Subject: Tagging machines for our hire fleet

Hello,

We hire out finishing equipment by the season to garment packers and industrial laundries. Their staff still thread hang tags on by hand. We want a bench machine that takes a tag from a stack, brings it to the garment and fixes it there with a plastic T-bar fastener. The operator needs both hands for the cloth. We would take 200 a year.

Every customer has different tags: 25 to 70 mm wide, 45 to 80 mm high, 0.4 mm thick and under 5 g, with a 4 mm hole on the centre line, 5 to 8 mm from one edge. One loading should last 300 tags. Changing to another size may take ten minutes with ordinary hand tools. The fasteners come in strips, with bars 10 mm long and 1.1 mm thick, spaced 2 mm apart. Garments are up to 20 mm thick. The machine's own cycle should stay within 3 seconds.

The benches give us a space 800 mm wide, 500 mm deep and 750 mm high, cords aside. Two people must be able to carry the machine, so 35 kg at most. Each bench has air at 5 bar and a 230 V socket, from which the machine may draw 50 W.

Hired machines get rough treatment from people who have never seen them before. Someone will lean on whatever has been left open, so allow 100 N at its free edge. There is lint everywhere. An emergency stop must shut off the air, and nothing heavy may drop when the air fails. Parts that wear should be replaceable at the customer's site.

We can pay about 4,500 euros each. We would rather not finance expensive tooling for a fleet of this size.

Regards,
Fleet purchasing

# The design

**1. What the tag and the garment fix**

The hole is 4 mm and the fastener needs a hollow needle of 2.1 mm, so the tag may be off by 0.95 mm. A 20 mm garment must slide under the waiting tag. I hold the tag level 44 mm above the anvil, which leaves about 24 mm over the thickest garment. The tag weighs under 0.05 N. The real loads are the air cylinders' thrust and people leaning on the machine.

**2. Air for every powered movement**

Four motor axes would need four drives and reducers. The bench already has air, and cylinders stop on their own ends, so air serves the price. At 5 bar:

- Lift, two 20 mm bores: 2 × 314 mm² × 0.5 MPa = 314 N down.
- Presser, two 10 mm bores: 78 N down.
- Ejector, one 10 mm bore: 39 N down.
- Tag feed, one 16 mm bore: 100 N out, 86 N in.

Six 3 W valve coils and a 3 W screen draw 21 W from a 50 W supply.

**3. One cylinder carries the tag and turns it**

The tag stands in a magazine sloping 16° and must end up level, 193 mm away. A straight shuttle would need that whole stroke, and would still have to turn the tag through 106°. Instead, a 60 mm cylinder swings a lever by about 76°. A roller on the lever's wrist runs in a curved slot of 48 mm radius and does the turning.

- The cylinder acts at least 38 mm from the pivot: 86 N × 0.038 m = 3.3 N·m. Half a kilogram of arm at 100 mm needs 0.5 N·m.
- Pivot and wrist each run in two 10 × 19 × 5 ball bearings.
- The slot is 22.1 mm wide for a 22 mm roller. It is cut in C45 and nickel plated, since the roller bears on a narrow line there.

A 16 mm suction cup holds the tag 28 mm from its hole, so its rim stays 7 mm clear of the presser foot.

**4. The needle goes through before the foot arrives**

A foot fixed to the head would suit only one thickness of cloth, and would lift off while the needle is still in it. The foot therefore has its own 50 mm stroke and starts raised. The needle is 45 mm through the hole when the foot reaches the tag. The cup lets go, and the foot slides the tag down the needle and clamps it on the cloth.

The 100 mm lift takes the needle's tip from 81 mm above the anvil to 19 mm inside it. The anvil's 14 mm hole lets the 10 mm bar turn crosswise. A side slot lets the filament out.

**5. Keeping the needle over the anvil**

The column is an 80 × 80 aluminium profile, held by four M8 bolts from below. A welded or cast frame would need fixtures or patterns for only 200 machines.

The lift hangs from a 5 mm top plate, 40.5 mm in front of the column. Held by its two M3 screws alone, the plate would load each with 314 × 40.5 / 4 / 2 = 1,590 N. A gusset with two M5 screws 21 mm out brings this to about 300 N each.

The foot's 78 N acts 77.5 mm in front of the lift rods, which is 6 N·m. The two 10 mm rods, 113 mm free, lean by 6,000 × 113 / (210,000 × 982) = 0.0033 rad, so the needle's tip moves about 1 mm. The anvil's hole leaves almost 6 mm all round.

**6. A tagging head that feeds its own strip**

The ejector's return stroke also advances the strip, so no fifth drive is needed. Its hardened block lifts a spring slider by 3 mm. The slider's hook turns a 16-tooth ratchet by one tooth, and a check pawl stops it from turning back.

The head is aluminium, with hardened tool steel for block and wheels. The ejector pin runs in a bronze guide that can be replaced. A cover keeps most of the lint out. One screw releases the needle.

**7. One magazine for every tag**

- A screw with right- and left-hand threads moves both side guides together, so the tag stays on the needle's line. They open from 20.6 to 78.6 mm.
- The top retainer travels 63 mm, from 42 mm tags upward.
- The pusher draws back to 148 mm from the mouth: 148 / 0.4 = 370 tags.
- A Tr8 × 1.5 screw, which holds its own position, sets the height on two profile rails. The base slides 36 mm under two knobs to put the hole on the needle.

**8. A cabinet that will be leaned on**

Power supply, board and valves stand on one plate, which slides in through the opening before the door is hung. A slotted stay stops the door at 92°. With 100 N at the door's edge, the stay pulls 100 × 304 / 113 = 270 N. That gives 41 MPa at the root of its 12 mm post, whose S235 yields at 235 MPa.

**9. Processes for 200 a year**

- *Sheet parts* are laser cut, and bent or rolled where needed. A changed hole costs nothing in tooling.
- *Most plates and blocks* are milled from 6061; the lever, the follower link and the tagging head's body and cover are also anodised. Inner corners are rounded for the cutter: the presser's channel, 37.5 mm deep, has 8.2 mm corners for a 16 mm tool.
- *Shafts and sleeves* are turned from 303 stainless. At the arm's pivot and wrist, the bearings' outer rings are pressed in; the inner rings slide on and are clamped.
- *Cylinders, valves, rails, screws, bearings, screen and needle* are bought.

**10. Tubes and wires**

Tubes and sensor leads pass through one 28 mm hole in the table. The vacuum hose runs in a bow with slack for the full height travel. A gauze filter between the cup's stem and the hose keeps lint out of the vacuum generator. The door's two leads cross beside the hinge in loops.

**Making**

1. Cut and weld the cabinet, then powder coat it with the earth points masked.
2. Mill plates and blocks; ream the dowel holes of mating pairs to a 0.015 mm position.
3. Turn the shafts; harden block and wheels, then grind the wheel bores.

**Assembly**

1. Fit feet and panel controls; slide in the control plate; hang the door.
2. Screw the anvil to the table, fit table and column, then stop block, back plate with gusset, and top plate.
3. Build the head from its cover side, join it to holder and presser, and hang it on the lift.
4. Build the feeder stand; add side plate, magazine and arm.
5. Clamp the feeder down, lay the tubes and align hole and needle.

**Service**

The needle changes from outside. The lint filter unscrews from the cup's stem once hose and elbow are off. The pawls lie behind the head cover. The bronze guide comes out there too, together with drive block and pin, once the ejector cylinder is unscrewed.

**Check against the brief**

- Tag width 25 to 70 mm: met, 20 to 78 mm.
- Tag height 45 to 80 mm: the retainer covers it; the tallest tag's swing is to be tested.
- Hole 4 mm, 5 to 8 mm from the edge: the base's 36 mm covers the distance. That each hole lands within 0.95 mm of the needle isn't shown; the play of guides, arm and cup and the tags' own tolerance have to be added up.
- 300 tags: room for 370; separation from a full stack is to be tested.
- Fastener strip: the 1.3 × 12 mm guide takes the bars; feeding is to be tested.
- Garment 20 mm: met, 26 mm under the raised foot with the head fully down.
- Both hands free: met; a hooded pedal on the floor starts the cycle.
- 3 s cycle: the strokes take about 2 × (0.3 + 0.2 + 0.125 + 0.1) = 1.5 s; valve, suction and finger guard delays are to be tested.
- Space: met, 704 × 432 × 664 mm, with pusher drawn back and base fully left.
- 35 kg: 28 kg estimated, to be weighed.
- 5 bar, 230 V, 50 W: met; coils, screen, relay and sensors take 0.95 A × 24 V = 23 W, which leaves 27 W for controller and losses.
- 100 N on the open door: to be tested. Stay and post hold by calculation; the 1.5 mm sheet round the pivots is not worked out. Nor is tipping: 100 N × 0.32 m = 32 N·m about the front feet, for which the centre of mass must be known.
- Stop and air failure: the stop drops the dump valve, and a pilot check valve holds the head; to be tested. That valve sits in the cabinet, so a cut lift tube would still drop the head: it must move to the lift's upper port. The vented arm isn't held; the harm its swing can do has to be worked out.
- People who have never seen the machine: not met; see the finger guard below.
- Ten-minute change: to be timed.
- Lint: the suction line has a filter and the head a cover; to be tested.
- Replaceable wear parts: met for needle, pin guide and pawls; the suction cup unscrews, and the feed wheels lift off their axle.
- 200 a year, no expensive tooling: met; no moulds, patterns or press tools.
- 4,500 euros: not costed. Air drives, bought units and processes without moulds serve it.

**Weak spots I accept or leave open**

- The model has no finger guard at the needle yet. No machine may go out without one that closes off the needle's path from the feeder round to the column, and sinks lightly onto the cloth before the head starts. If a finger holds it above the thickness set for that cloth, the head must stay up; this is to be tested on thick, soft cloth too. The guard's shape, its drive and the way it senses the cloth's thickness have still to be worked out.
- The shock absorber takes about 1.6 J of thrust and 0.2 J of motion in its last 5 mm, against a 2 J rating. The throttles on the lift's valve are set to 0.5 m/s for this. The head's weight adds almost 0.1 J, which leaves under a tenth on an estimated mass, so a stronger absorber must be fitted.
- The check valve leaves air trapped in the lift after a stop. A self-closing hand valve in the lift's upper right port bleeds it off through a 0.3 mm bore, so that the head comes down slowly before anyone opens a tube. The other hand must stay clear of the needle. How fast the head sinks is to be tested.
- Tags are separated by edges that overlap by only 0.3 mm. If doubles come off in the test, lip and separator must change.
- The retainer needs a spanner.
- Base, height and cup must be set together, with the air off. Parts of their ranges serve loading only.
- The lint filter is only 16 mm long, so that the cup's stem can still slide in its clamp. How often it needs cleaning is to be tested, and its delay counts in the cycle test.

design.py (build123d, millimetres) builds the pieces and their assembly, and ends with product, the parts list, where each made piece names the folder of its shop programs. Its other words: bodies: what moves as one, the first standing still; joins: how the copies of a body hold; joints: a tree, each at 0 in the pose drawn; stops: copies that meet at the end of a range; loops: pins that close a linkage; couples: gears, screws, belts and cables; followers: pushed along until they touch; springs: their two ends; cables: drawn only; order: each copy with the way it comes from, and how far; show: about six seconds of the product at work; along: threaded on before the wire is fixed; beside: lies by the product; pushed: stays until it is moved on; bends: pressed aside as the other moves; yearly: how many are made in a year; spec: the ratings, loads, sizes and flows of such a product; drives: what moves each axis; tools: tool points with their payload; unit: two parts of one bought reducer or screw; tolerances: datums, sizes and fits that matter, by piece. Part 1 of 5:

FILE: design.py
"""Automatic card feeding and tagging machine: a swinging suction arm lays a hang tag under a pneumatic tagging head."""
from math import acos, atan2, cos, degrees, dist, hypot, radians, sin, sqrt, tan

from build123d import *


# ---- Shop standards
PITCH = {2.5: 0.45, 3: 0.5, 4: 0.7, 5: 0.8, 6: 1, 8: 1.25, 10: 1.5, 12: 1.75}  # ISO coarse threads
CLEAR = {2.5: 2.9, 3: 3.4, 4: 4.5, 5: 5.5, 6: 6.6, 8: 9, 10: 11}  # ISO 273 clearance holes
COUNTERBORE = {2.5: 4.8, 3: 6.5, 4: 8, 5: 10, 6: 11}
EDGE = 0.4  # broken edges and lead-ins
PRESS, SPIGOT_PRESS = 0.02, 0.03  # interference of a ground or bored seat, and of a turned spigot in a reamed hole
SLIP = 0.02  # play of a shaft in a ring or a clamp
DOWEL_POSITION = 0.015  # zone in which each hole of a pair of dowels lies
DRILL_POINT, REAM_STOCK = 140, 0.15
SHEET, BEND_R = 1.5, 1.5

# ---- Cabinet
CAB_L, CAB_W, CAB_R, CAB_Z = 424, 322, 20, 40
BOTTOM_T, WALL_H, RIM_T, SEAM = 2, 197, 4, 0.2
WALL_Z = CAB_Z + BOTTOM_T
RIM_Z = WALL_Z + WALL_H
FRONT_Y, REAR_Y, LEFT_X = -CAB_W / 2, CAB_W / 2, -CAB_L / 2
RIM_WINDOW, WINDOW_X = (288, 240), -36  # right of it, the rim lies under anvil and column
HOSE_NOTCH, NOTCH_Y, ACCESS_D, BOLT_ACCESS_D = (-8, 36), 156, 10, 16  # room for the hoses, from x to x and back to y; holes that a key passes
FEET = [(x, y) for y in (-135, 135) for x in (-187, 187)]
DOOR_X, DOOR_Z, DOOR_L, DOOR_H, DOOR_GAP = -13, 143, 318, 158, 1.5
DOOR_FLANGE, HINGE_IN, HINGE_BACK, HINGE_D, HINGE_THREAD = 18, 14, 9, 4, 5  # concealed pivots, from the door's edge and from its face
HINGE_BUSH, BUSH_FLANGE, DOOR_PLAY = (5.5, 4), (9.5, 0.75), 0.5  # flanged plain bush 4 x 5.5 x 4
HINGE_X, HINGE_Y = DOOR_X - DOOR_L / 2 + HINGE_IN, FRONT_Y + HINGE_BACK
LUG_L, LUG_W, LUG_T = 20, 18, 4
DOOR_SWING, STAY_R, STAY_W, STAY_T, STAY_PIN = 92, 180, 13, 2.5, 6  # a slotted stay ends the door's swing
STAY_POST_AT, STAY_POST_D = (12, -128), 12
STAY_Z = DOOR_Z + DOOR_H / 2 - SHEET - BEND_R - LUG_T
DOOR_STOP, DOOR_STOP_AT = (26, 20, 20), (135, 80)  # length, flange, height; x and z of its corner
SCREEN_AT, SCREEN, SCREEN_CUT = (-76, 159), (138, 86), (132, 80)
LATCH_AT, TONGUE_L, TONGUE_W, TONGUE_TIP, TONGUE_T = (104, 143), 54, 16, 12, 3
LATCH_TURN, LATCH_PIN, LATCH_PIN_R = 90, (4, 6), 22  # two weld pins end the quarter turn
PANEL_X, ROCKER_Z, BUTTON_Z, STOP_Z = 172, 204, (168, 132), 95
ROCKER_HOLE, BUTTON_HOLE = 20.2, 16.2
INLET_AT, INLET_CUT, INLET_SCREWS = (60, 85), (27.4, 31.4), 36  # y and z of the IEC C14 inlet
REGULATOR_AT, REGULATOR_SCREWS = (-60, 170), 28  # x and z on the rear wall
AIR_HOLE_AT, AIR_HOLE = (20, 150), 14
SOCKET_AT, SOCKET_HOLE = (-150, 110), 12.2  # GX12 pedal socket
VENTS = [(x, z) for xs, zs in (((-160, -110, -60, 50), range(56, 93, 12)), ((-160, -110, 90, 140), range(150, 211, 12))) for x in xs for z in zs]  # air in low behind the supply, out high
VENT = (40, 4)
EARTH_AT, BOND_AT, DOOR_EARTH_X, TABLE_EARTH = (-168, 10), (-168, -30), -120, (-60, 60)  # studs for the mains earth and the bonding wires; 12 mm round each is masked from the powder
TOOTHED_T, TAG_T = 0.5, 0.8  # the toothed washer lies on the bare sheet, under the tag
CLIP_X, CLIP_Z, SIDE_CLIP_Z = (-90, 90), 125, 170  # clips of the mains wires

# ---- Inner plate and what stands on it
INNER_L, INNER_W, INNER_Z, INNER_Y = 280, 200, CAB_Z + 10, 10  # it passes through the open door
INNER_POSTS = [(x, y) for y in (-92, 92) for x in (-133, 133)]
SUPPLY_AT, SUPPLY_HOLES = (-87, 45), [(x, y) for x in (-37, 37) for y in (-31, 31)]
BOARD_AT, BOARD_L, BOARD_W, BOARD_T, BOARD_POST = (-55, -50), 140, 84, 1.6, 10
BOARD_HOLES = [(x, y) for x in (-65, 0, 65) for y in (-37, 37)]
SOCKETS = {"supply": (-55, 35), "pedal": (-44, 35), "feed switches": (-31, 35), "lift switches": (-14, 35), "vacuum switch": (10, 35), "dump valve": (20, 35), "valves": (43, 35),
           "screen": (-45, -35), "buttons": (20, -35), "stop": (45, -34)}  # keyed sockets on the controller board, no two alike
VALVES_AT, VALVE_HOLES, VALVE_PITCH = (78, -30), [(x, y) for x in (-55, 55) for y in (-10, 10)], 19
STATIONS = ("feed", "lift", "ejector", "presser", "vacuum")
DUMP_AT, VENTURI_AT, UNIT_HOLES = (32, 70), (100, 70), [(-12, 0), (12, 0)]
STANDOFF_D = {3: 4.2, 4: 7.1}  # holes of the press-in standoffs

# ---- Table
TABLE_L, TABLE_W, TABLE_T, TABLE_R = 534, 420, 3, 45
TABLE_Z = RIM_Z + RIM_T
TOP_Z = TABLE_Z + TABLE_T
TABLE_SCREWS = [(-195, -136), (0, -136), (195, -136), (-195, 136), (-60, 136), (97, 148)]
HOSE_HOLE_AT, HOSE_HOLE = (14, 145), 28
KNOBS = [(-197, 30), (-15, 30)]
CLINCH_HOLE = 8.75  # M6 press-in nut

# ---- Column, lift and anvil
NEEDLE_X, NEEDLE_Y = 145, 8
COLUMN, COLUMN_H, COLUMN_Y, SLOT_PITCH = 80, 393, 166, 40  # 80 x 80 profile, slot 8
SLOT_W, SLOT_LIP, SLOT_ROOM, SLOT_DEEP = 8.2, 4.5, 19, 12.2
COLUMN_FACE, COLUMN_THREAD = COLUMN_Y - COLUMN / 2, 26
CORES = [(x, y) for y in (-SLOT_PITCH / 2, SLOT_PITCH / 2) for x in (-SLOT_PITCH / 2, SLOT_PITCH / 2)]
BACK_H, BACK_T, BACK_Z = 220, 8, 396
BACK_BOLTS = [(x, z) for z in (16, 189) for x in (-SLOT_PITCH / 2, SLOT_PITCH / 2)]
TOP_PLATE_W, TOP_PLATE_T, TOP_SCREWS = 77, 5, (-33, 33)
GUSSET_HEAD, GUSSET_STEM, GUSSET_T = (34, 18), (23, 60), 19  # width and height; it stands behind the lift cylinder
GUSSET_TOP_SCREWS, GUSSET_SCREW_Y, GUSSET_BACK_SCREWS = 20, 13, (10, 48)  # pitch and distance from the back plate; distances from the top
SLIDE_W, SLIDE_T, SLIDE_L, SLIDE_Y, SLIDE_TOP = 64, 25, 170, 85.5, 591  # twin-rod cylinder, bore 20
SLIDE_RODS, SLIDE_BOLTS, LIFT = 28, 50, 100
BLOCK_Z, BLOCK_H, BLOCK_HEEL, BLOCK_REACH, BLOCK_TIP, BLOCK_SEAT = 275, 33, 8, 40, 8, 14
DAMPER_Y, DAMPER_STROKE = 94, 6
ANVIL_L, ANVIL_W, ANVIL_H, ANVIL_Y = 55, 62, 29, 3
ANVIL_HOLE, ANVIL_SLOT = 14, 3.2
ANVIL_RECESS, ANVIL_RECESS_AT = (22, 11, 5), (4, 18)
ANVIL_SCREWS = [(-18, -18), (-18, 22)]

# ---- Head holder and presser
HOLDER_T, HOLDER_H = 48, 121
HOLDER_Z = SLIDE_TOP - SLIDE_L
HOLDER_FACE = SLIDE_Y - SLIDE_T / 2 - HOLDER_T
HOLDER_SCREWS = [(x, z) for x in (-27, 27) for z in (8, 54, 108)]
HEAD_SCREWS, HEAD_DOWELS = [(0, 35), (0, 90)], [(10.5, 25), (10.5, 100)]
PRESSER_PITCH, PRESSER_Y, PRESSER_D, PRESSER_Z, PRESS_STROKE = 18, 44, 6, 354, 50  # twin-rod cylinder, bore 10; it hangs fully out
PRESSER_BODY, PRESSER_BODY_Z, PRESSER_PORTS, PRESSER_BOLTS = (42, 17, 96), 423, (18, 75), (8, 58)  # it lies inside the holder
CHANNEL_W, CHANNEL_H, CHANNEL_R, LEAD_HOLE_AT, PORT_HOLE = 43, 108, 8.2, (37, 92), 9
CHANNEL_FLOOR = PRESSER_Y - PRESSER_BODY[1] / 2 - HOLDER_FACE
BAR_L, BAR_W, BAR_H, BAR_SCREWS = 42, 16, 9, 34
FOOT_LEFT, FOOT_T, FOOT_REACH, FOOT_NOTCH, FOOT_MOUTH = 13, 2.5, 8, 5, 12

# ---- Tagging head: x and y from the needle, z from the end of the nose
NOSE_Z, HEAD_H = 405, 138
HEAD_LEFT, HEAD_SPLIT, HEAD_RIGHT, HEAD_FRONT = -11, -7, 14, -9
HEAD_BACK = HOLDER_FACE - NEEDLE_Y
NOSE_BACK, NOSE_RIGHT, NOSE_STEP, NOSE_TAPER, COVER_TAPER = 13, 4, 16, 33, 3
RELIEF_Z, RELIEF_Y, NOSE_MARKS = 26, -1, [(-4.5, 5), (-4.5, 20)]  # finger room over the strip; two small holes in the front
RAM_AT, EJECT = (2, 5.5), 75
WAY_Y, WAY_Z, WAY_FLOOR, WAY_R = (-3, 10.5), (30, 128), 7, 2.6
SHALLOW, LEAF_T, LEAF_R = 1, 0.8, 1.1
PIN_GUIDE_Z, PIN_GUIDE_T, PIN_GUIDE_SCREW = (25.4, 31.5), 6, (6, 27.8)  # a bronze wear block at the foot of the way
STRIP_Z, STRIP_SLOT, STRIP_DEEP = 13, 2.1, 9.55  # filament slot as wide as a 2 mm cutter
BAR_GUIDE = (1.3, 12)  # for T-bars of 1.1 x 10
STUB_X, EXIT_SLOT = -0.5, 1.6
NEEDLE_D, NEEDLE_L, SHANK_D, SHANK_L, KNIFE_Z, SEAT_DEEP = 2.1, 49, 3.5, 6.9, 11.9, 12.4  # shank and knife end just under the floors of the strip guide
LOCK_Z, LOCK_NOTCH, NEEDLE_COLLAR, PIN_D, PIN_TIP = 3.5, 0.6, (4.5, 0.8), 1.2, 28
WHEEL_AT, WHEEL_ROOM, WHEEL_FLOOR, ARBOR_D, ARBOR_COLLAR = (2, 18), 12.8, -1.6, 3, (7.6, 2.7)
AXLE, RUNNING, CLOCK_PIN, CLOCK_R = (1.5, 10), 0.05, (1, 5), 2.6  # the wheels turn on a fixed, hardened pin; a second pin sets their teeth to each other
TEETH, TOOTH_TIP, TOOTH_ROOT, TOOTH_PHASE, WHEEL_PHASE, RATCHET_T, WHEEL_T = 16, 6, 4.9, 5, 15, 1.5, 1
PAWL_ROOT, PAWL_TOP, PAWL_TOE, RELEASE_HOLES = 43, 54, (-4.75, -0.32), [(-3.5, 27), (8.5, 27)]  # the toe is measured from the wheel's axis
DRIVE_Z, DRIVE_H, TAPPET_H, FEED_STEP, OVERRUN = 107, 14, 4, 3, 0.2
PIN_LOCK_Z, ROD_LOCK_Z = 5, 7
SLIDER_Y, SLIDER_LUG, FINGER_ROOT = (7, 15.4), 4, 55
SLIDER_SPRING, SPRING_AT = (2.5, 0.3, 14), (12.9, 78)  # outside, wire, fitted length; y and z of its lower end
SLIDER_PINS, PAWL_PINS, GUIDE_PIN = [(13, 60), (13, 112)], [(-5.4, 46), (-5.4, 51)], 2
GUIDE_PIN_L, GUIDE_PIN_DEEP, GUIDE_PIN_ROOM = 8, 5, (2.4, 2.4)  # the pins stand on the floor of their holes, and end in blind holes of the cover
COVER_SCREWS = [(13.6, 38), (-5.6, 62), (-5.6, 94), (-5.6, 133), (13.4, 133)]

# ---- Feeder stand
BASE_X, BASE_Y, BASE_L, BASE_W, BASE_T, BASE_R = -105, 65, 284, 124, 12, 5
SHIFT, BASE_SLOT, KNOB_STUD = (-20, 16), 6.3, 6  # the base slides under its knobs, to put the card's hole on the needle
BASE_HOLES = [(-212, 119), (-6, 119)]
BASE_TOP = TOP_Z + BASE_T
STAND_X, STAND_Y, STAND_L, STAND_H, STAND_T = -113, 117, 168, 207, 8
STAND_SCREWS = (-54, -22, 22, 54)
RAIL_GAUGE, RAIL_L, RAIL_Z, RAIL_HOLES, RAIL_H = 140, 200, 364, (-90, -30, 30, 90), 28  # size 15 profile rail
CARRIAGE_Z, CARRIAGE_HOLES = 324, [(x, z) for x in (-13, 13) for z in (-13, 13)]
PILLOW_Z, PILLOW_BOLTS, PILLOW_H, PILLOW_W = (272, 456), 42, 15, 13  # KP08 pillow blocks
LEAD_D, LEAD, LEAD_Z = 8, 1.5, (262, 483)  # Tr8 x 1.5, which locks itself
LEAD_Y = STAND_Y - PILLOW_H
NUT_BODY, NUT_FLANGE, NUT_BOLTS = 10.2, 3.5, 16  # brass flange nuts
NUT_BLOCK, NUT_BLOCK_Z, NUT_BLOCK_SCREWS, NUT_SCREW_Z = (34, 25, 36.5), 326, 23, 8
HEIGHT_KNOB_Z, HEIGHT_KNOB, HEIGHT_HUB = 467, (31, 10), (20, 10)
HANDLE, HANDLE_R, HANDLE_ANGLE = (9, 18), 10, -50

# ---- Pick arm: (x, z) are measured from the lever's pivot
PIVOT_X, PIVOT_Z = 13, 365
PLATE_T = 8
PLATE_BACK = STAND_Y - RAIL_H
PLATE_FACE = PLATE_BACK - PLATE_T
LEVER_BACK, LEVER_T, LEVER_BOSS = 63, 15, 33  # the widest card passes 1 mm in front of the lever
ARM_R, ARM_ANGLE, CRANK_R, CRANK_ANGLE, KNEE = 60, 89, 49, -49, (3, -23)
BOSS_R, HUB_R = 14, 16
LINK_L, LINK_ANGLE, LINK_T, LINK_BACK, LINK_HUB, LINK_TIP = 44, 37, 12, 77, 13, 10
LINK_BOSS = LINK_BACK - LINK_T - LEVER_BACK + 1
ANCHOR, FEED_Y, FEED_STROKE = (-265, -56), 69, 60
SHAFT_D, BEARING_D, BEARING_W, BEARING_LIP, LIP_D, SHOULDER_D = 10, 19, 5, 1, 17, 12  # 6800 bearings
JOURNAL_D, CLAMP_GAP = SHAFT_D - SLIP / 2, 0.3  # g6: the shafts slide through the inner rings, which are clamped against a sleeve
PIVOT_BLOCK, PIVOT_BLOCK_T, PIVOT_BOLT_R = 44, 16, 16
PIVOT_HEAD, ROD_PIN_D, EYE_D, EYE_W = (18, 2), 13, 6, 9  # M6 rod end
WRIST_FRONT, COLLAR, CROSS_PIN = -18, (17, 7), 3
ROLLER_D, ROLLER_BORE, ROLLER_W = 22, 8, 7  # 608 bearing
CAM_R, CAM_T, CAM_PLAY, CAM_ARC, WINDOW_W = 48, 8, 0.1, (117, 197), 25
WINDOW_LOBE, LOBE_W = (32, 18), 27
CAM_SCREWS = [(4, 40), (26, 113), (50, 69), (44, 0)]
POST_D, REAR_EYE_W = 14, 8
TIE_HOLE, HOSE_WAY = (6, 125), (-240, -35, 26)

# ---- Magazine: u down the slope from its mouth, v across from the needle's line, w up from its floor
MOUTH_X, MOUTH_Z, SLOPE = -48, 361, 16
PLATE_V = PLATE_FACE - NEEDLE_Y
PLATE_U, PLATE_TOP, PLATE_LOW, PLATE_LEFT, PLATE_BOTTOM = (-32, 104), 148, 6, -277, -71
PLATE_RIGHT = 71  # the upper corner is cut back, clear of the lift's elbows and tubes
FLOOR_L, FLOOR_T = 186, 8
FLOOR_SCREWS, END_SCREWS = (-25, -60, -170), (-45, 45)
END_T, END_LUG, PUSH_W = 14, 26, 14
RIB_U, RIB_T, RIB_LOW, RIB_HIGH, RIB_SCREWS, RIB_BOLT_W = -140, 8, 6, 28, (0, 60), -28
CARD_W, CARD_H, CARD_T, CARD_HOLE, STACK = 54, 42, 0.4, 4, 58
GUIDE_L, GUIDE_H, GUIDE_FLANGE, GUIDE_EAR, GUIDE_LIFT, GUIDE_BOLT = 170, 41, 15, 11, 0.1, 9.5
GUIDE_V, GUIDE_IN, GUIDE_OUT = CARD_W / 2 + 0.3, 17, 12  # cards 20 to 78 wide
WIDTH_U, WIDTH_W, LUG_PITCH, LUG_SLOT = -89, -27, 38, 8
SLIDER_L, SLIDER_T, SLIDER_H = 52, 12, 31
BRACKET_V, BRACKET_L, BRACKET_H, BRACKET_T, BRACKET_SCREWS = -58, 32, 36, 10, 22
SMALL_BEARING, CAP_T, CAP_SCREWS = (6, 13, 5), 2, 24  # 686 bearings
BEARING_SEAT, SMALL_SEAT = BEARING_D - PRESS, SMALL_BEARING[1] - PRESS / 2  # N7 and M7
WIDTH_KNOB, WIDTH_HUB, WIDTH_KNOB_V = (42, 23), (18, 10), -72
PUSH_ROD_D, PUSH_ROD_L, PUSH_ROD_THREAD, PUSH_BUSH, BUSH_SCREWS = 8, 223, 13, (12, 22, 14), 18
PUSHER, PUSHER_ROOM, SPRING_SEAT = (38, 18, 30), (11, 28), 10  # the spring closes up in the pusher and in the end bracket
LIP, LIP_RISE, LIP_RAMP = (16, 10, 2), 0.3, 30  # rise and ramp
CROSS_AT, CROSS_D, CROSS_L, CROSS_SLOT, CROSS_FLANGE = (-21, 72), 12, 107, (72, 135), (24, 6)
CLAMP_T, CLAMP_H, SLIT = 14, 16, 2
RETAINER_U, RETAINER_BOLT = (-39, 4), -33.5
POST_U, STEM_D, POST_TOP, SPIGOT = -7, 8, 88, (6, 5)
SHOE_L, SHOE_W, SHOE_H = 52, 20, 8  # it goes down between the guides at their narrowest
SEPARATOR, SEPARATOR_SCREWS, OVERLAP = (36, 15, 1), 14, 0.3
CUP_W, CUP_D, CUP_L, HOLDER_D, CUP_HOLDER_L, STEM_U, STEM_TOP = 33, 16, 14, 14, 24, 31, 114  # the stem is set so that the cup grips 22 mm or more from the card's hole, clear of the foot
CUP_CLAMP_U, CUP_CLAMP_BOLTS = (15, 59), (20.5, 53)
LINT_FILTER = (11, 16)  # flats and length; it stands on the stem and ends at STEM_TOP


def polar(r, angle, about=(0, 0)):
    return about[0] + r * cos(radians(angle)), about[1] + r * sin(radians(angle))


def crossing(a, ra, b, rb, side):
    """Where the circles round a and b cross, left (1) or right (-1) of the line from a to b."""
    d = dist(a, b)
    return polar(ra, degrees(atan2(b[1] - a[1], b[0] - a[0]) + side * acos((ra**2 + d**2 - rb**2) / (2 * ra * d))), a)


def on_plate(u, w):
    """A place of the magazine, measured from the lever's pivot."""
    return polar(w, 90 - SLOPE, polar(u, -SLOPE, (MOUTH_X - PIVOT_X, MOUTH_Z - PIVOT_Z)))


def cut_corner(top):
    """The two ends of the upright edge that takes the corner off side plate and cam plate."""
    over = on_plate(PLATE_U[1], top)[0] - PLATE_RIGHT
    return on_plate(PLATE_U[1], top - over / sin(radians(SLOPE))), on_plate(PLATE_U[1] - over / cos(radians(SLOPE)), top)


# The arm at the magazine, and with the feed cylinder drawn in and the card level under the needle
WRIST, CRANK = polar(ARM_R, ARM_ANGLE), polar(CRANK_R, CRANK_ANGLE)
ROLLER = polar(LINK_L, LINK_ANGLE, WRIST)
FEED_L, FEED_ANGLE = dist(ANCHOR, CRANK), degrees(atan2(CRANK[1] - ANCHOR[1], CRANK[0] - ANCHOR[0]))
CRANK_END = crossing((0, 0), CRANK_R, ANCHOR, FEED_L - FEED_STROKE, 1)
SWING = CRANK_ANGLE - degrees(atan2(CRANK_END[1], CRANK_END[0]))
WRIST_END = polar(ARM_R, ARM_ANGLE - SWING)
ROLLER_END = polar(LINK_L, LINK_ANGLE + 90 + SLOPE, WRIST_END)
CAM_CENTRE = crossing(ROLLER_END, CAM_R, ROLLER, CAM_R, -1)
FROM_MOUTH = (WRIST[0] + PIVOT_X - MOUTH_X, WRIST[1] + PIVOT_Z - MOUTH_Z)
WRIST_U, WRIST_W = polar(hypot(*FROM_MOUTH), degrees(atan2(FROM_MOUTH[1], FROM_MOUTH[0])) + SLOPE)
CARD_HOLE_W = PIVOT_X + WRIST_END[0] + WRIST_W - NEEDLE_X  # the card's hole lands on the needle

# The door's stay runs on its post, from the door shut to the door open
STAY_PIVOT = (HINGE_X + STAY_R, HINGE_Y)
STAY_SLOT = dist(STAY_PIVOT, STAY_POST_AT), dist(polar(STAY_R, -DOOR_SWING, (HINGE_X, HINGE_Y)), STAY_POST_AT)
STAY_ANGLE = degrees(atan2(STAY_POST_AT[1] - STAY_PIVOT[1], STAY_POST_AT[0] - STAY_PIVOT[0]))

# The latch's tongue lies on one pin when shut, and turns up against the other
TONGUE_LEAN = degrees(acos((TONGUE_W - TONGUE_TIP) / (2 * TONGUE_L - TONGUE_TIP)))
PIN_ASIDE = TONGUE_LEAN - degrees(acos((TONGUE_W + LATCH_PIN[0]) / 2 / LATCH_PIN_R))
LATCH_PINS = [polar(LATCH_PIN_R, -PIN_ASIDE), polar(LATCH_PIN_R, LATCH_TURN + PIN_ASIDE)]

UP, DOWN, RIGHT, LEFT, BACK, FRONT = (0, 0, 1), (0, 0, -1), (1, 0, 0), (-1, 0, 0), (0, 1, 0), (0, -1, 0)
ABOVE, BELOW = (Align.CENTER, Align.CENTER, Align.MIN), (Align.CENTER, Align.CENTER, Align.MAX)
CUT = Mode.SUBTRACT


# ---------------------------------------------------------------- Features
def seat(point, way=UP):
    """A place on a face that looks along way."""
    return Plane(origin=point, z_dir=way).location


def lifted(points, z):
    return [(x, y, z) for x, y in points]


def pair(pitch):
    return -pitch / 2, pitch / 2


def span(x, y, z, mode=Mode.ADD):
    """A box from and to along each axis."""
    with Locations(tuple(sum(s) / 2 for s in (x, y, z))):
        Box(*(abs(s[1] - s[0]) for s in (x, y, z)), mode=mode)


def barrel(point, way, d, length, mode=Mode.ADD):
    with Locations(seat(point, way)):
        Cylinder(d / 2, length, align=ABOVE, mode=mode)


def holes(points, d, depth, way=UP, lead=0.0, point=False):
    """Holes into the face that looks along way, with a lead-in and the drill's point if asked."""
    with Locations(*[seat(p, way) for p in points]):
        Cylinder(d / 2, depth, align=BELOW, mode=CUT)
        if lead:
            Cone(d / 2, d / 2 + lead, lead, align=BELOW, mode=CUT)
        if point:
            with Locations((0, 0, -depth)):
                Cone(0, d / 2, d / 2 / tan(radians(DRILL_POINT / 2)), align=BELOW, mode=CUT)


def tapped(points, d, depth, way=UP):
    """Blind threads, drilled three pitches deeper."""
    holes(points, d, depth, way)
    holes(points, d - PITCH[d], depth + 3 * PITCH[d], way, point=True)


def dowel_holes(points, d, depth, way=UP):
    """Blind reamed holes, drilled one millimetre deeper."""
    holes(points, d, depth, way)
    holes(points, d - REAM_STOCK, depth + 1, way, point=True)


def countersunk(points, d, depth, way=UP, hole=None):
    hole = hole or CLEAR[d]
    holes(points, hole, depth, way, lead=(2.24 * d - hole) / 2)


def counterbored(points, d, depth, sink, way=UP):
    holes(points, CLEAR[d], depth, way)
    holes(points, COUNTERBORE[d], sink, way)


def break_edges(part, ends=(0, -1), axis=Axis.Z):
    faces = part.faces().filter_by(axis).group_by(axis)
    chamfer([e for end in ends for face in faces[end] for e in face.outer_wire().edges()], EDGE)


def belt(a, ra, b, rb):
    """Two circles and the web between their common tangents."""
    way, lean = degrees(atan2(b[1] - a[1], b[0] - a[0])), degrees(acos((ra - rb) / dist(a, b)))
    for centre, r in ((a, ra), (b, rb)):
        with Locations(centre):
            Circle(r)
    Polygon(polar(ra, way - lean, a), polar(rb, way - lean, b), polar(rb, way + lean, b), polar(ra, way + lean, a), align=None)


def nearest(sketch, *points):
    return [sketch.vertices().sort_by_distance((*p, 0))[0] for p in points]


def turned(*steps, lead=EDGE):
    """The half section of a shaft along z: steps of (diameter, length), both ends chamfered."""
    points, z = [], 0
    for d, length in steps:
        points += [(d / 2, z), (d / 2, z + length)]
        z += length
    first, last = points[0][0], points[-1][0]
    with BuildSketch(Plane.XZ) as half:
        Polygon((0, 0), (first - lead, 0), (first, lead), *points[1:-1], (last, z - lead), (last - lead, z), (0, z), align=None)
    return half.sketch


# ---------------------------------------------------------------- Cabinet and table
def make_cabinet_wall():
    with BuildPart() as wall:
        with BuildSketch():
            RectangleRounded(CAB_L, CAB_W, CAB_R)
            RectangleRounded(CAB_L - 2 * SHEET, CAB_W - 2 * SHEET, CAB_R - SHEET, mode=CUT)
            with Locations((0, REAR_Y)):
                Rectangle(SEAM, 4 * SHEET, mode=CUT)  # butt weld at the rear
        extrude(amount=WALL_H)
        with BuildSketch(Plane.XZ.shift_origin((0, 0, -WALL_Z))):
            with Locations((DOOR_X, DOOR_Z)):
                RectangleRounded(DOOR_L + 2 * DOOR_GAP, DOOR_H + 2 * DOOR_GAP, 1)
            with Locations((PANEL_X, ROCKER_Z)):
                Circle(ROCKER_HOLE / 2)
            with Locations(*[(PANEL_X, z) for z in (*BUTTON_Z, STOP_Z)]):
                Circle(BUTTON_HOLE / 2)
        extrude(amount=CAB_W, mode=CUT)
        with BuildSketch(Plane.XZ.shift_origin((0, 0, -WALL_Z))):
            with Locations(*VENTS):
                SlotOverall(*VENT)
            with Locations(AIR_HOLE_AT):
                Circle(AIR_HOLE / 2)
            with Locations(SOCKET_AT):
                Circle(SOCKET_HOLE / 2)
            with Locations(REGULATOR_AT), GridLocations(REGULATOR_SCREWS, 0, 2, 1):
                Circle(CLEAR[4] / 2)
        extrude(amount=-CAB_W, mode=CUT)
        with BuildSketch(Plane.YZ.shift_origin((0, 0, -WALL_Z))):
            with Locations(INLET_AT):
                RectangleRounded(*INLET_CUT, 1)
                with GridLocations(INLET_SCREWS, 0, 2, 1):
                    Circle(CLEAR[3] / 2)
        extrude(amount=-CAB_L, mode=CUT)
    return wall.part


def make_cabinet_bottom():
    with BuildPart() as bottom:
        with BuildSketch():
            RectangleRounded(CAB_L, CAB_W, CAB_R)
            with Locations(*FEET):
                Circle(CLEAR[10] / 2, mode=CUT)
            with Locations((0, INNER_Y)), Locations(*INNER_POSTS):
                Circle(STANDOFF_D[4] / 2, mode=CUT)
            with Locations(EARTH_AT, BOND_AT):
                Circle(2, mode=CUT)
            with Locations((HINGE_X, HINGE_Y), STAY_POST_AT):
                Circle(ACCESS_D / 2 + 0.5, mode=CUT)
            with Locations((NEEDLE_X, COLUMN_Y)), Locations(*CORES[:2]):
                Circle(BOLT_ACCESS_D / 2, mode=CUT)
        extrude(amount=BOTTOM_T)
    return bottom.part


def make_cabinet_rim():
    """A tongue reaches out under the column, whose four bolts pass through rim and table."""
    with BuildPart() as rim:
        with BuildSketch():
            RectangleRounded(CAB_L, CAB_W, CAB_R)
            with Locations((NEEDLE_X, COLUMN_Y)):
                RectangleRounded(COLUMN, COLUMN, 6)
                with Locations(*CORES):
                    Circle(CLEAR[8] / 2, mode=CUT)
            with Locations((WINDOW_X, 0)):
                RectangleRounded(*RIM_WINDOW, 6, mode=CUT)
            with Locations((HOSE_NOTCH[0], NOTCH_Y)):
                RectangleRounded(HOSE_NOTCH[1] - HOSE_NOTCH[0], 60, 4, align=(Align.MIN, Align.MAX), mode=CUT)
            with Locations(KNOBS[0]):
                Circle(7, mode=CUT)  # room for the table's clinch nut
            with Locations((HINGE_X, HINGE_Y), *[(x, y + INNER_Y) for x, y in INNER_POSTS if x > 0], *[(NEEDLE_X + x, NEEDLE_Y + y) for x, y in ANVIL_SCREWS]):
                Circle(ACCESS_D / 2, mode=CUT)
        extrude(amount=RIM_T)
        holes(lifted(TABLE_SCREWS, RIM_T), 4, RIM_T)
    return rim.part


def make_hinge_lug():
    with BuildPart() as lug:
        with BuildSketch() as outline:
            with Locations((0, SHEET - HINGE_BACK)):
                Rectangle(LUG_L, LUG_W, align=(Align.CENTER, Align.MIN))
            fillet(outline.vertices().group_by(Axis.Y)[-1], 5)
        extrude(amount=LUG_T)
        holes([(0, 0, LUG_T)], HINGE_THREAD, LUG_T)
    return lug.part


def make_door_stop():
    length, flange, height = DOOR_STOP
    with BuildPart() as stop:
        with BuildSketch() as section:
            Rectangle(length, flange, align=Align.MIN)
            fillet(nearest(section, (0, 0)), BEND_R + SHEET)
            with Locations((SHEET, SHEET)):
                RectangleRounded(2 * length, 2 * flange, BEND_R, align=Align.MIN, mode=CUT)
        extrude(amount=height / 2, both=True)
    return stop.part


def make_door():
    """Its face lies on y = 0, its middle at the origin; both long edges are folded in."""
    with BuildPart() as door:
        with BuildSketch(Plane.YZ) as section:
            Rectangle(DOOR_FLANGE, DOOR_H, align=(Align.MIN, Align.CENTER))
            fillet(section.vertices().group_by(Axis.X)[0], BEND_R + SHEET)
            with Locations((SHEET, 0)):
                RectangleRounded(2 * DOOR_FLANGE, DOOR_H - 2 * SHEET, BEND_R, align=(Align.MIN, Align.CENTER), mode=CUT)
        extrude(amount=DOOR_L / 2, both=True)
        with BuildSketch(Plane.XZ):
            with Locations((SCREEN_AT[0] - DOOR_X, SCREEN_AT[1] - DOOR_Z)):
                RectangleRounded(*SCREEN_CUT, 1)
            with Locations((LATCH_AT[0] - DOOR_X, LATCH_AT[1] - DOOR_Z)):
                Circle(3.1)
        extrude(amount=-SHEET, mode=CUT)
        holes([(HINGE_X - DOOR_X, HINGE_BACK, DOOR_H / 2)], HINGE_BUSH[0], DOOR_H)
        holes([(DOOR_EARTH_X - DOOR_X, HINGE_BACK + 1, -DOOR_H / 2)], 4, SHEET, DOWN)
    return door.part


def make_door_stay():
    """Its eye, on the door, is the origin."""
    shut, open_ = STAY_SLOT
    width = STAY_PIN + 0.25
    with BuildPart() as stay:
        with BuildSketch():
            with Locations((open_ / 2 + 1, 0)):
                SlotCenterToCenter(open_ + 2, STAY_W)
            Circle(width / 2, mode=CUT)
            with Locations((open_ + (STAY_PIN - SLIP) / 2, 0)):
                SlotOverall(open_ - shut + width + 2, width, align=(Align.MAX, Align.CENTER), mode=CUT)
        extrude(amount=STAY_T)
    return stay.part


def make_stay_post():
    with BuildPart() as post:
        revolve(turned((STAY_POST_D, RIM_Z - STAY_Z)), Axis.Z)
        tapped([(0, 0, 0)], HINGE_THREAD, 8, DOWN)
    return post.part


def make_latch_tongue():
    with BuildPart() as tongue:
        with BuildSketch():
            belt((0, 0), TONGUE_W / 2, (TONGUE_L - TONGUE_TIP / 2, 0), TONGUE_TIP / 2)
        extrude(amount=TONGUE_T)
        holes([(0, 0, TONGUE_T)], 6, TONGUE_T)
    return tongue.part


def make_inner_plate():
    with BuildPart() as plate:
        with BuildSketch():
            RectangleRounded(INNER_L, INNER_W, 5)
            with Locations(*INNER_POSTS):
                Circle(CLEAR[4] / 2, mode=CUT)
            with Locations(SUPPLY_AT), Locations(*SUPPLY_HOLES):
                Circle(CLEAR[3] / 2, mode=CUT)
            with Locations(BOARD_AT), Locations(*BOARD_HOLES):
                Circle(STANDOFF_D[3] / 2, mode=CUT)
            with Locations(VALVES_AT), Locations(*VALVE_HOLES):
                Circle(CLEAR[4] / 2, mode=CUT)
            with Locations(DUMP_AT, VENTURI_AT), Locations(*UNIT_HOLES):
                Circle(CLEAR[4] / 2, mode=CUT)
        extrude(amount=SHEET)
    return plate.part


def make_controller_board():
    with BuildPart() as board:
        with BuildSketch():
            Rectangle(BOARD_L, BOARD_W)
            with Locations(*BOARD_HOLES):
                Circle(1.6, mode=CUT)
        extrude(amount=BOARD_T)
    return board.part


def make_table():
    with BuildPart() as table:
        with BuildSketch():
            RectangleRounded(TABLE_L, TABLE_W, TABLE_R)
            with Locations(HOSE_HOLE_AT):
                Circle(HOSE_HOLE / 2, mode=CUT)
            with Locations(*KNOBS):
                Circle(CLINCH_HOLE / 2, mode=CUT)
            with Locations((NEEDLE_X, COLUMN_Y)), Locations(*CORES):
                Circle(CLEAR[8] / 2, mode=CUT)
            with Locations((NEEDLE_X, NEEDLE_Y)), Locations(*ANVIL_SCREWS):
                Circle(CLEAR[5] / 2, mode=CUT)
            with Locations(TABLE_EARTH):
                Circle(2, mode=CUT)  # under the feeder's base
        extrude(amount=TABLE_T)
        countersunk(lifted(TABLE_SCREWS, TABLE_T), 4, TABLE_T, hole=5)
    return table.part


# ---------------------------------------------------------------- Column, lift and anvil
def column_section():
    half, lip = COLUMN / 2, COLUMN / 2 - SLOT_LIP
    slot = [(half, SLOT_W / 2), (lip, SLOT_W / 2), (lip, SLOT_ROOM / 2), (lip - 3, SLOT_ROOM / 2), (half - SLOT_DEEP, 4.8)]
    with BuildSketch() as section:
        RectangleRounded(COLUMN, COLUMN, 1.5)
        with PolarLocations(0, 4), Locations(*[(0, y) for y in pair(SLOT_PITCH)]):
            Polygon(*slot, *[(x, -y) for x, y in slot[::-1]], align=None, mode=CUT)
        with PolarLocations(0, 4), Locations((half - 5, half - 5)):
            Rectangle(5, 5, mode=CUT)  # corner chambers
        RectangleRounded(COLUMN - 6, 16, 2, mode=CUT)  # middle chamber
        RectangleRounded(16, COLUMN - 6, 2, mode=CUT)
        Circle(SLOT_PITCH / 2 + 1, mode=CUT)
        with Locations(*CORES):
            Circle((8 - PITCH[8]) / 2, mode=CUT)
    return section.sketch


def make_column():
    with BuildPart() as column:
        extrude(column_section(), amount=COLUMN_H)
        holes(lifted(CORES, 0), 8, COLUMN_THREAD, DOWN)
    return column.part


def make_back_plate():
    with BuildPart() as plate:
        Box(COLUMN, BACK_H, BACK_T, align=(Align.CENTER, Align.MIN, Align.MIN))
        break_edges(plate)
        holes(lifted(BACK_BOLTS, BACK_T), CLEAR[8], BACK_T)
        countersunk([(0, BACK_H - z, 0) for z in GUSSET_BACK_SCREWS], 6, BACK_T, DOWN)
        tapped([(x, BACK_H, BACK_T / 2) for x in TOP_SCREWS], 3, 8, BACK)
    return plate.part


def make_gusset():
    """Takes the lift's thrust from the top plate into the back plate; its stem passes between the plate's bolts."""
    with BuildPart() as gusset:
        with BuildSketch() as outline:
            for size in (GUSSET_HEAD, GUSSET_STEM):
                Rectangle(*size, align=(Align.CENTER, Align.MAX))
            fillet(nearest(outline, *[(x, -GUSSET_HEAD[1]) for x in pair(GUSSET_STEM[0])]), 4.2)
        extrude(amount=GUSSET_T)
        tapped([(0, -z, 0) for z in GUSSET_BACK_SCREWS], 6, 14, DOWN)
        tapped([(x, 0, GUSSET_SCREW_Y) for x in pair(GUSSET_TOP_SCREWS)], 5, 12, BACK)
    return gusset.part


def make_top_plate():
    with BuildPart() as plate:
        Box(COLUMN, TOP_PLATE_W, TOP_PLATE_T, align=(Align.CENTER, Align.MAX, Align.MIN))
        break_edges(plate)
        countersunk([(x, -BACK_T / 2, TOP_PLATE_T) for x in TOP_SCREWS], 3, TOP_PLATE_T)
        countersunk([(x, -BACK_T - GUSSET_SCREW_Y, TOP_PLATE_T) for x in pair(GUSSET_TOP_SCREWS)], 5, TOP_PLATE_T)
        holes([(x, SLIDE_Y - COLUMN_FACE, TOP_PLATE_T) for x in pair(SLIDE_BOLTS)], CLEAR[5], TOP_PLATE_T)
    return plate.part


def make_stop_block():
    with BuildPart() as block:
        with BuildSketch():
            side = [(BLOCK_TIP / 2, -BLOCK_REACH), (COLUMN / 2, -BLOCK_HEEL), (COLUMN / 2, 0)]
            Polygon(*side, *[(-x, y) for x, y in side[::-1]], align=None)
        extrude(amount=BLOCK_H)
        break_edges(block)
        counterbored([(x, -BLOCK_REACH, BLOCK_H / 2) for x in pair(SLOT_PITCH)], 6, BLOCK_REACH, BLOCK_REACH - BLOCK_SEAT, FRONT)
        holes([(0, DAMPER_Y - COLUMN_FACE, BLOCK_H)], 8, BLOCK_H)  # M8 x 1 for the shock absorber
    return block.part


def make_anvil():
    with BuildPart() as anvil:
        with BuildSketch():
            with Locations((0, ANVIL_Y)):
                RectangleRounded(ANVIL_L, ANVIL_W, 1.5)
        extrude(amount=ANVIL_H)
        break_edges(anvil, [-1])
        holes([(0, 0, ANVIL_H)], ANVIL_HOLE, ANVIL_H)  # the T-bar turns crosswise in here
        span((0, ANVIL_L), pair(ANVIL_SLOT), (0, ANVIL_H), CUT)  # the filament leaves here
        with BuildSketch(Plane.XY.offset(ANVIL_H)):
            with Locations(ANVIL_RECESS_AT):
                RectangleRounded(*ANVIL_RECESS[:2], 3.5)
        extrude(amount=-ANVIL_RECESS[2], mode=CUT)
        tapped(lifted(ANVIL_SCREWS, 0), 5, 14, DOWN)
    return anvil.part


# ---------------------------------------------------------------- Head
PRESSER_SCREWS = [(x, z) for x in pair(BAR_SCREWS) for z in PRESSER_BOLTS]
BODY_LIFT = PRESSER_BODY_Z - HOLDER_Z


def make_head_holder():
    """Its front face lies on y = 0; the presser's cylinder lies in a channel in its back."""
    with BuildPart() as holder:
        Box(SLIDE_W, HOLDER_T, HOLDER_H, align=(Align.CENTER, Align.MIN, Align.MIN))
        break_edges(holder, axis=Axis.Y)
        with BuildSketch(Plane.XZ.offset(-CHANNEL_FLOOR)):
            RectangleRounded(CHANNEL_W, 2 * CHANNEL_H, CHANNEL_R)
        extrude(amount=-HOLDER_T, mode=CUT)
        counterbored([(x, 0, z) for x, z in HOLDER_SCREWS], 4, HOLDER_T, 4.5, FRONT)
        counterbored([(x, CHANNEL_FLOOR, z) for x, z in HEAD_SCREWS], 4, CHANNEL_FLOOR, 4.5, BACK)
        dowel_holes([(x, 0, z) for x, z in HEAD_DOWELS], 3, 6, FRONT)
        tapped([(x, CHANNEL_FLOOR, z + BODY_LIFT) for x, z in PRESSER_SCREWS], 3, 7, BACK)
        ways = [(PRESSER_Y - HOLDER_FACE, z + BODY_LIFT) for z in PRESSER_PORTS] + [LEAD_HOLE_AT]  # for both elbows and the switch's lead
        holes(head_side(-SLIDE_W / 2, ways), PORT_HOLE, (SLIDE_W - CHANNEL_W) / 2, LEFT)
    return holder.part


def head_outline():
    """The head seen from the side."""
    with BuildSketch(Plane.YZ) as side:
        Polygon((HEAD_FRONT, 0), (NOSE_BACK - 7, 0), (NOSE_BACK, 8), (NOSE_BACK, NOSE_STEP), (HEAD_BACK, NOSE_STEP), (HEAD_BACK, HEAD_H), (HEAD_FRONT, HEAD_H), align=None)
        fillet(nearest(side, (NOSE_BACK, NOSE_STEP)), 3.1)
    return side.sketch


def head_side(x, points):
    return [(x, y, z) for y, z in points]


def spring_pocket():
    """The slider's spring bears on its upper end."""
    with BuildSketch(Plane.YZ.offset(HEAD_SPLIT)) as pocket:
        with Locations((SPRING_AT[0], SPRING_AT[1] + SLIDER_SPRING[2])):
            RectangleRounded(SLIDER_SPRING[0] + 0.7, SLIDER_SPRING[2] + FEED_STEP + 1, 0.55, align=(Align.CENTER, Align.MAX))
    return pocket.sketch


def pin_guide_outline(play=0.0):
    with BuildSketch() as outline:
        with Locations((WAY_Y[0] + play, PIN_GUIDE_Z[0] + play)):
            Rectangle(WAY_Y[1] - WAY_Y[0] - 2 * play, PIN_GUIDE_Z[1] - PIN_GUIDE_Z[0] - play, align=Align.MIN)
        fillet(outline.vertices().group_by(Axis.Y)[0], WAY_R)
    return outline.sketch


def make_head_body():
    """Way, bed and axle are greased."""
    with BuildPart() as body:
        extrude(head_outline().moved(Pos(X=HEAD_SPLIT)), amount=HEAD_RIGHT - HEAD_SPLIT)
        with BuildSketch(Plane.XZ):  # the nose narrows toward the needle
            Polygon((NOSE_RIGHT, 0), (HEAD_RIGHT, 0), (HEAD_RIGHT, NOSE_TAPER), (NOSE_RIGHT, NOSE_STEP), align=None)
        extrude(amount=HEAD_BACK, both=True, mode=CUT)
        with BuildSketch(Plane.YZ.offset(NOSE_RIGHT)):
            Polygon((HEAD_FRONT, NOSE_STEP), (RELIEF_Y, NOSE_STEP), (HEAD_FRONT, RELIEF_Z), align=None)
        extrude(amount=HEAD_RIGHT, mode=CUT)
        with BuildSketch(Plane.YZ.offset(HEAD_SPLIT)):  # way of the drive block
            with Locations((WAY_Y[0], WAY_Z[0])):
                RectangleRounded(WAY_Y[1] - WAY_Y[0], WAY_Z[1] - WAY_Z[0], WAY_R, align=Align.MIN)
        extrude(amount=WAY_FLOOR - HEAD_SPLIT, mode=CUT)
        extrude(Plane.YZ.offset(HEAD_SPLIT) * pin_guide_outline(), amount=PIN_GUIDE_T / 2 - HEAD_SPLIT, mode=CUT)
        span((HEAD_SPLIT, PIN_GUIDE_T / 2), WAY_Y, (WAY_Z[0], WAY_Z[0] + WAY_R), CUT)
        tapped(head_side(PIN_GUIDE_T / 2, [PIN_GUIDE_SCREW]), 2.5, 4.6, LEFT)
        with BuildSketch(Plane.YZ.offset(HEAD_SPLIT)) as bed:  # bed of the slider and both pawls
            Polygon((5, 12.5), (11, 12.5), (11, FINGER_ROOT - 7), (SLIDER_Y[1] + 0.2, FINGER_ROOT - 7), (SLIDER_Y[1] + 0.2, WAY_Z[1]), (0, WAY_Z[1]),
                    (0, PAWL_TOP + 0.5), (-7.9, PAWL_TOP + 0.5), (-7.9, PAWL_ROOT - 0.5), (-6.6, PAWL_ROOT - 3), (-6.6, 16.5), (5, 16.5), align=None)
            fillet(bed.vertices(), LEAF_R)
        extrude(amount=SHALLOW, mode=CUT)
        extrude(spring_pocket(), amount=1.9, mode=CUT)
        holes(head_side(HEAD_SPLIT, [WHEEL_AT]), WHEEL_ROOM, WHEEL_FLOOR - HEAD_SPLIT, LEFT)
        holes(head_side(WHEEL_FLOOR, [WHEEL_AT]), AXLE[0] + RUNNING, HEAD_SPLIT + RUNNING + AXLE[1] - WHEEL_FLOOR, LEFT, point=True)
        dowel_holes(head_side(HEAD_SPLIT + SHALLOW, SLIDER_PINS + PAWL_PINS), GUIDE_PIN, GUIDE_PIN_DEEP, LEFT)
        tapped(head_side(HEAD_SPLIT, COVER_SCREWS), 2.5, 5.5, LEFT)
        with BuildSketch(Plane.XZ.offset(-HEAD_FRONT)):  # strip guide: T-bars upright, filaments to the right
            with Locations((0, STRIP_Z)):
                SlotOverall(BAR_GUIDE[1], BAR_GUIDE[0], rotation=90)
                Rectangle(HEAD_RIGHT, STRIP_SLOT, align=(Align.MIN, Align.CENTER))
        extrude(amount=-STRIP_DEEP, mode=CUT)
        span((HEAD_SPLIT, STUB_X), (HEAD_FRONT, NOSE_BACK + 1), [STRIP_Z + z for z in pair(STRIP_SLOT)], CUT)  # the runner and its cut stubs leave at the back
        span((0, HEAD_RIGHT), pair(EXIT_SLOT), (0, STRIP_Z), CUT)  # the filament follows the needle's slot
        dowel_holes([(0, 0, 0)], SHANK_D, SEAT_DEEP, DOWN)
        holes([(0, 0, STRIP_Z)], PIN_D + 0.3, PIN_GUIDE_Z[0] - STRIP_Z + 1, DOWN)  # the pin passes clear
        holes([(HEAD_SPLIT, 0, LOCK_Z)], 3, -HEAD_SPLIT, LEFT)  # needle lock
        holes([(x, HEAD_FRONT, z) for x, z in NOSE_MARKS], 2, 1.5, FRONT, point=True)
        holes([(*RAM_AT, HEAD_H)], 8, HEAD_H - WAY_Z[1] + 1)  # M8 x 1 nose of the ejector cylinder
        holes([(x, HEAD_BACK, z + HOLDER_Z - NOSE_Z) for x, z in HEAD_SCREWS], 4, HEAD_BACK - WAY_Y[1], BACK)
        dowel_holes([(x, HEAD_BACK, z + HOLDER_Z - NOSE_Z) for x, z in HEAD_DOWELS], 3, 5, BACK)
    return body.part

def make_head_cover():
    with BuildPart() as cover:
        extrude(head_outline().moved(Pos(X=HEAD_LEFT)), amount=HEAD_SPLIT - HEAD_LEFT)
        with BuildSketch(Plane.XZ):
            Polygon((HEAD_LEFT, 0), (HEAD_LEFT + COVER_TAPER, 0), (HEAD_LEFT, NOSE_TAPER), align=None)
        extrude(amount=HEAD_BACK, both=True, mode=CUT)
        extrude(spring_pocket(), amount=-0.9, mode=CUT)
        counterbored(head_side(HEAD_LEFT, COVER_SCREWS), 2.5, HEAD_SPLIT - HEAD_LEFT, 2.5, LEFT)
        holes(head_side(HEAD_SPLIT, SLIDER_PINS + PAWL_PINS), *GUIDE_PIN_ROOM, RIGHT, point=True)
        holes([(HEAD_SPLIT, 0, LOCK_Z)], CLEAR[3], HEAD_SPLIT - HEAD_LEFT, RIGHT)
        holes(head_side(HEAD_SPLIT, RELEASE_HOLES), 4, HEAD_SPLIT - HEAD_LEFT, RIGHT)  # tweezers spread both pawls here, to draw a strip out
    return cover.part


def make_pin_guide():
    """Drawn in the head's y and z; it puts the ejector pin over the needle's bore."""
    with BuildPart() as guide:
        extrude(pin_guide_outline(SLIP), amount=PIN_GUIDE_T)
        holes([(*PIN_GUIDE_SCREW, PIN_GUIDE_T)], CLEAR[2.5], PIN_GUIDE_T)
        holes([(0, PIN_GUIDE_Z[1], PIN_GUIDE_T / 2)], PIN_D + RUNNING, PIN_GUIDE_T + 1, BACK)
    return guide.part


BLOCK_LEFT = HEAD_SPLIT + SHALLOW + 0.3
PIN_LOCK_L = -BLOCK_LEFT - PIN_D / 2


def make_drive_block():
    """Both set screws, of pin and rod, face the cover."""
    with BuildPart() as block:
        span((BLOCK_LEFT, WAY_FLOOR - 0.15), (WAY_Y[0] + 0.15, WAY_Y[1] - 0.15), (0, DRIVE_H))
        span((HEAD_SPLIT + 0.15, 0), (1, SLIDER_Y[0] - 1), (DRIVE_H - TAPPET_H, DRIVE_H))  # tappet that shifts the feed slider
        holes([(*RAM_AT, DRIVE_H)], 4, DRIVE_H)
        holes([(0, 0, 0)], PIN_D + 0.1, 10, DOWN, point=True)
        holes([(BLOCK_LEFT, 0, PIN_LOCK_Z)], 3, PIN_LOCK_L, LEFT)
        holes([(BLOCK_LEFT, 0, PIN_LOCK_Z)], 3 - PITCH[3], PIN_LOCK_L + 1.5 * PITCH[3], LEFT, point=True)  # the wall behind the pin stays whole
        holes([(BLOCK_LEFT, RAM_AT[1], ROD_LOCK_Z)], 3, RAM_AT[0] - BLOCK_LEFT, LEFT)
    return block.part


def make_feed_slider():
    """Drawn in the head's y and z: a lug for the tappet, a window for its spring, and a spring finger with the driving hook."""
    front, back = SLIDER_Y
    top = DRIVE_Z + DRIVE_H
    finger, hook = WHEEL_AT[0] + TOOTH_TIP + 0.2, WHEEL_AT[1] + 0.42
    with BuildPart() as slider:
        with BuildSketch():
            Polygon((finger + 1, hook - 2.2), (finger + 1, FINGER_ROOT - 3), (back, FINGER_ROOT), (back, top + SLIDER_LUG), (1, top + SLIDER_LUG), (1, top), (front, top), (front, FINGER_ROOT),
                    (finger, FINGER_ROOT - 3), (finger, hook), (finger - 1.1, hook), (finger, hook - 2.2), align=None)
            with Locations(SPRING_AT):
                Rectangle(SLIDER_SPRING[0] + 0.3, SLIDER_SPRING[2] + FEED_STEP + 1, align=(Align.CENTER, Align.MIN), mode=CUT)
            with Locations(*[(y, z + FEED_STEP / 2) for y, z in SLIDER_PINS]):
                SlotCenterToCenter(FEED_STEP + 2 * OVERRUN - 0.15, GUIDE_PIN + 0.2, rotation=90, mode=CUT)
        extrude(amount=LEAF_T)
    return slider.part


def make_check_pawl():
    """A spring finger whose toe stands on the level tooth of the ratchet; it is drawn 0.2 mm into the next one, on which it presses."""
    toe_y, toe_z = (a + b for a, b in zip(WHEEL_AT, PAWL_TOE))
    finger = WHEEL_AT[0] - TOOTH_TIP - 0.2
    with BuildPart() as pawl:
        with BuildSketch() as outline:
            Polygon((finger - LEAF_T, toe_z), (toe_y, toe_z), (finger, toe_z + 1.8), (finger, PAWL_ROOT - 2), (finger + 1, PAWL_ROOT), (finger + 1, PAWL_TOP), (-7.6, PAWL_TOP), (-7.6, PAWL_ROOT),
                    (finger - LEAF_T, PAWL_ROOT - 2), align=None)
            fillet(outline.vertices().group_by(Axis.X)[0], LEAF_R)
        extrude(amount=LEAF_T)
        holes(lifted(PAWL_PINS, LEAF_T), GUIDE_PIN, LEAF_T)
    return pawl.part


def make_ratchet():
    step = 360 / TEETH
    with BuildPart() as wheel:
        with BuildSketch():
            Polygon(*[polar(r, TOOTH_PHASE + k * step + turn) for k in range(TEETH) for r, turn in ((TOOTH_ROOT, 0), (TOOTH_TIP, 0), (TOOTH_TIP, 2))], align=None)
        extrude(amount=RATCHET_T)
        holes([(0, 0, RATCHET_T)], ARBOR_D, RATCHET_T)
        holes([(CLOCK_R, 0, RATCHET_T)], CLOCK_PIN[0] + RUNNING, RATCHET_T)
    return wheel.part


def make_feed_wheel():
    """Its teeth take the strip's connectors, 2 mm apart."""
    step = 360 / TEETH
    with BuildPart() as wheel:
        with BuildSketch():
            Polygon(*[polar(r, WHEEL_PHASE + k * step + turn) for k in range(TEETH) for r, turn in ((TOOTH_ROOT - 0.5, -6), (TOOTH_TIP - 0.2, -2.5), (TOOTH_TIP - 0.2, 2.5), (TOOTH_ROOT - 0.5, 6))], align=None)
        extrude(amount=WHEEL_T)
        holes([(0, 0, WHEEL_T)], ARBOR_D, WHEEL_T)
        holes([(CLOCK_R, 0, WHEEL_T)], CLOCK_PIN[0] + RUNNING, WHEEL_T)
    return wheel.part


ARBOR_L = RATCHET_T + ARBOR_COLLAR[1] + WHEEL_T + 2 * RUNNING


def make_wheel_arbor():
    """A bronze hub: both wheels are pressed up to its collar, and its ends take the rub."""
    with BuildPart() as arbor:
        revolve(turned((ARBOR_D + PRESS, RATCHET_T + RUNNING), ARBOR_COLLAR, (ARBOR_D + PRESS, WHEEL_T + RUNNING), lead=0.2), Axis.Z)
        holes([(0, 0, ARBOR_L)], AXLE[0] + RUNNING, ARBOR_L)
        holes([(CLOCK_R, 0, ARBOR_L)], CLOCK_PIN[0] + RUNNING, ARBOR_L)
    return arbor.part


def make_presser_foot():
    """The needle passes through its notch, at the origin; the notch opens to the right, where the filament leaves."""
    bar, right = PRESSER_Y - NEEDLE_Y, BAR_L / 2
    with BuildPart() as foot:
        with BuildSketch() as outline:
            Polygon((-FOOT_LEFT, -FOOT_REACH), (right, -FOOT_REACH), (right, -FOOT_NOTCH / 2), (0, -FOOT_NOTCH / 2), (0, FOOT_NOTCH / 2), (FOOT_NOTCH, FOOT_NOTCH / 2), (right, FOOT_MOUTH),
                    (right, bar + BAR_W / 2), (-right, bar + BAR_W / 2), (-right, bar - BAR_W / 2), (-FOOT_LEFT, bar - BAR_W), align=None)
            fillet([v for v in outline.vertices() if v.X != 0], 2.5)
            Circle(FOOT_NOTCH / 2, mode=CUT)
        extrude(amount=FOOT_T)
        countersunk([(x, bar, 0) for x in pair(BAR_SCREWS)], 3, FOOT_T, DOWN)
    return foot.part


def coil(outer, wire, length):
    with BuildPart() as spring:
        Cylinder(outer / 2, length, align=ABOVE)
        Cylinder(outer / 2 - wire, length, align=ABOVE, mode=CUT)
    return spring.part
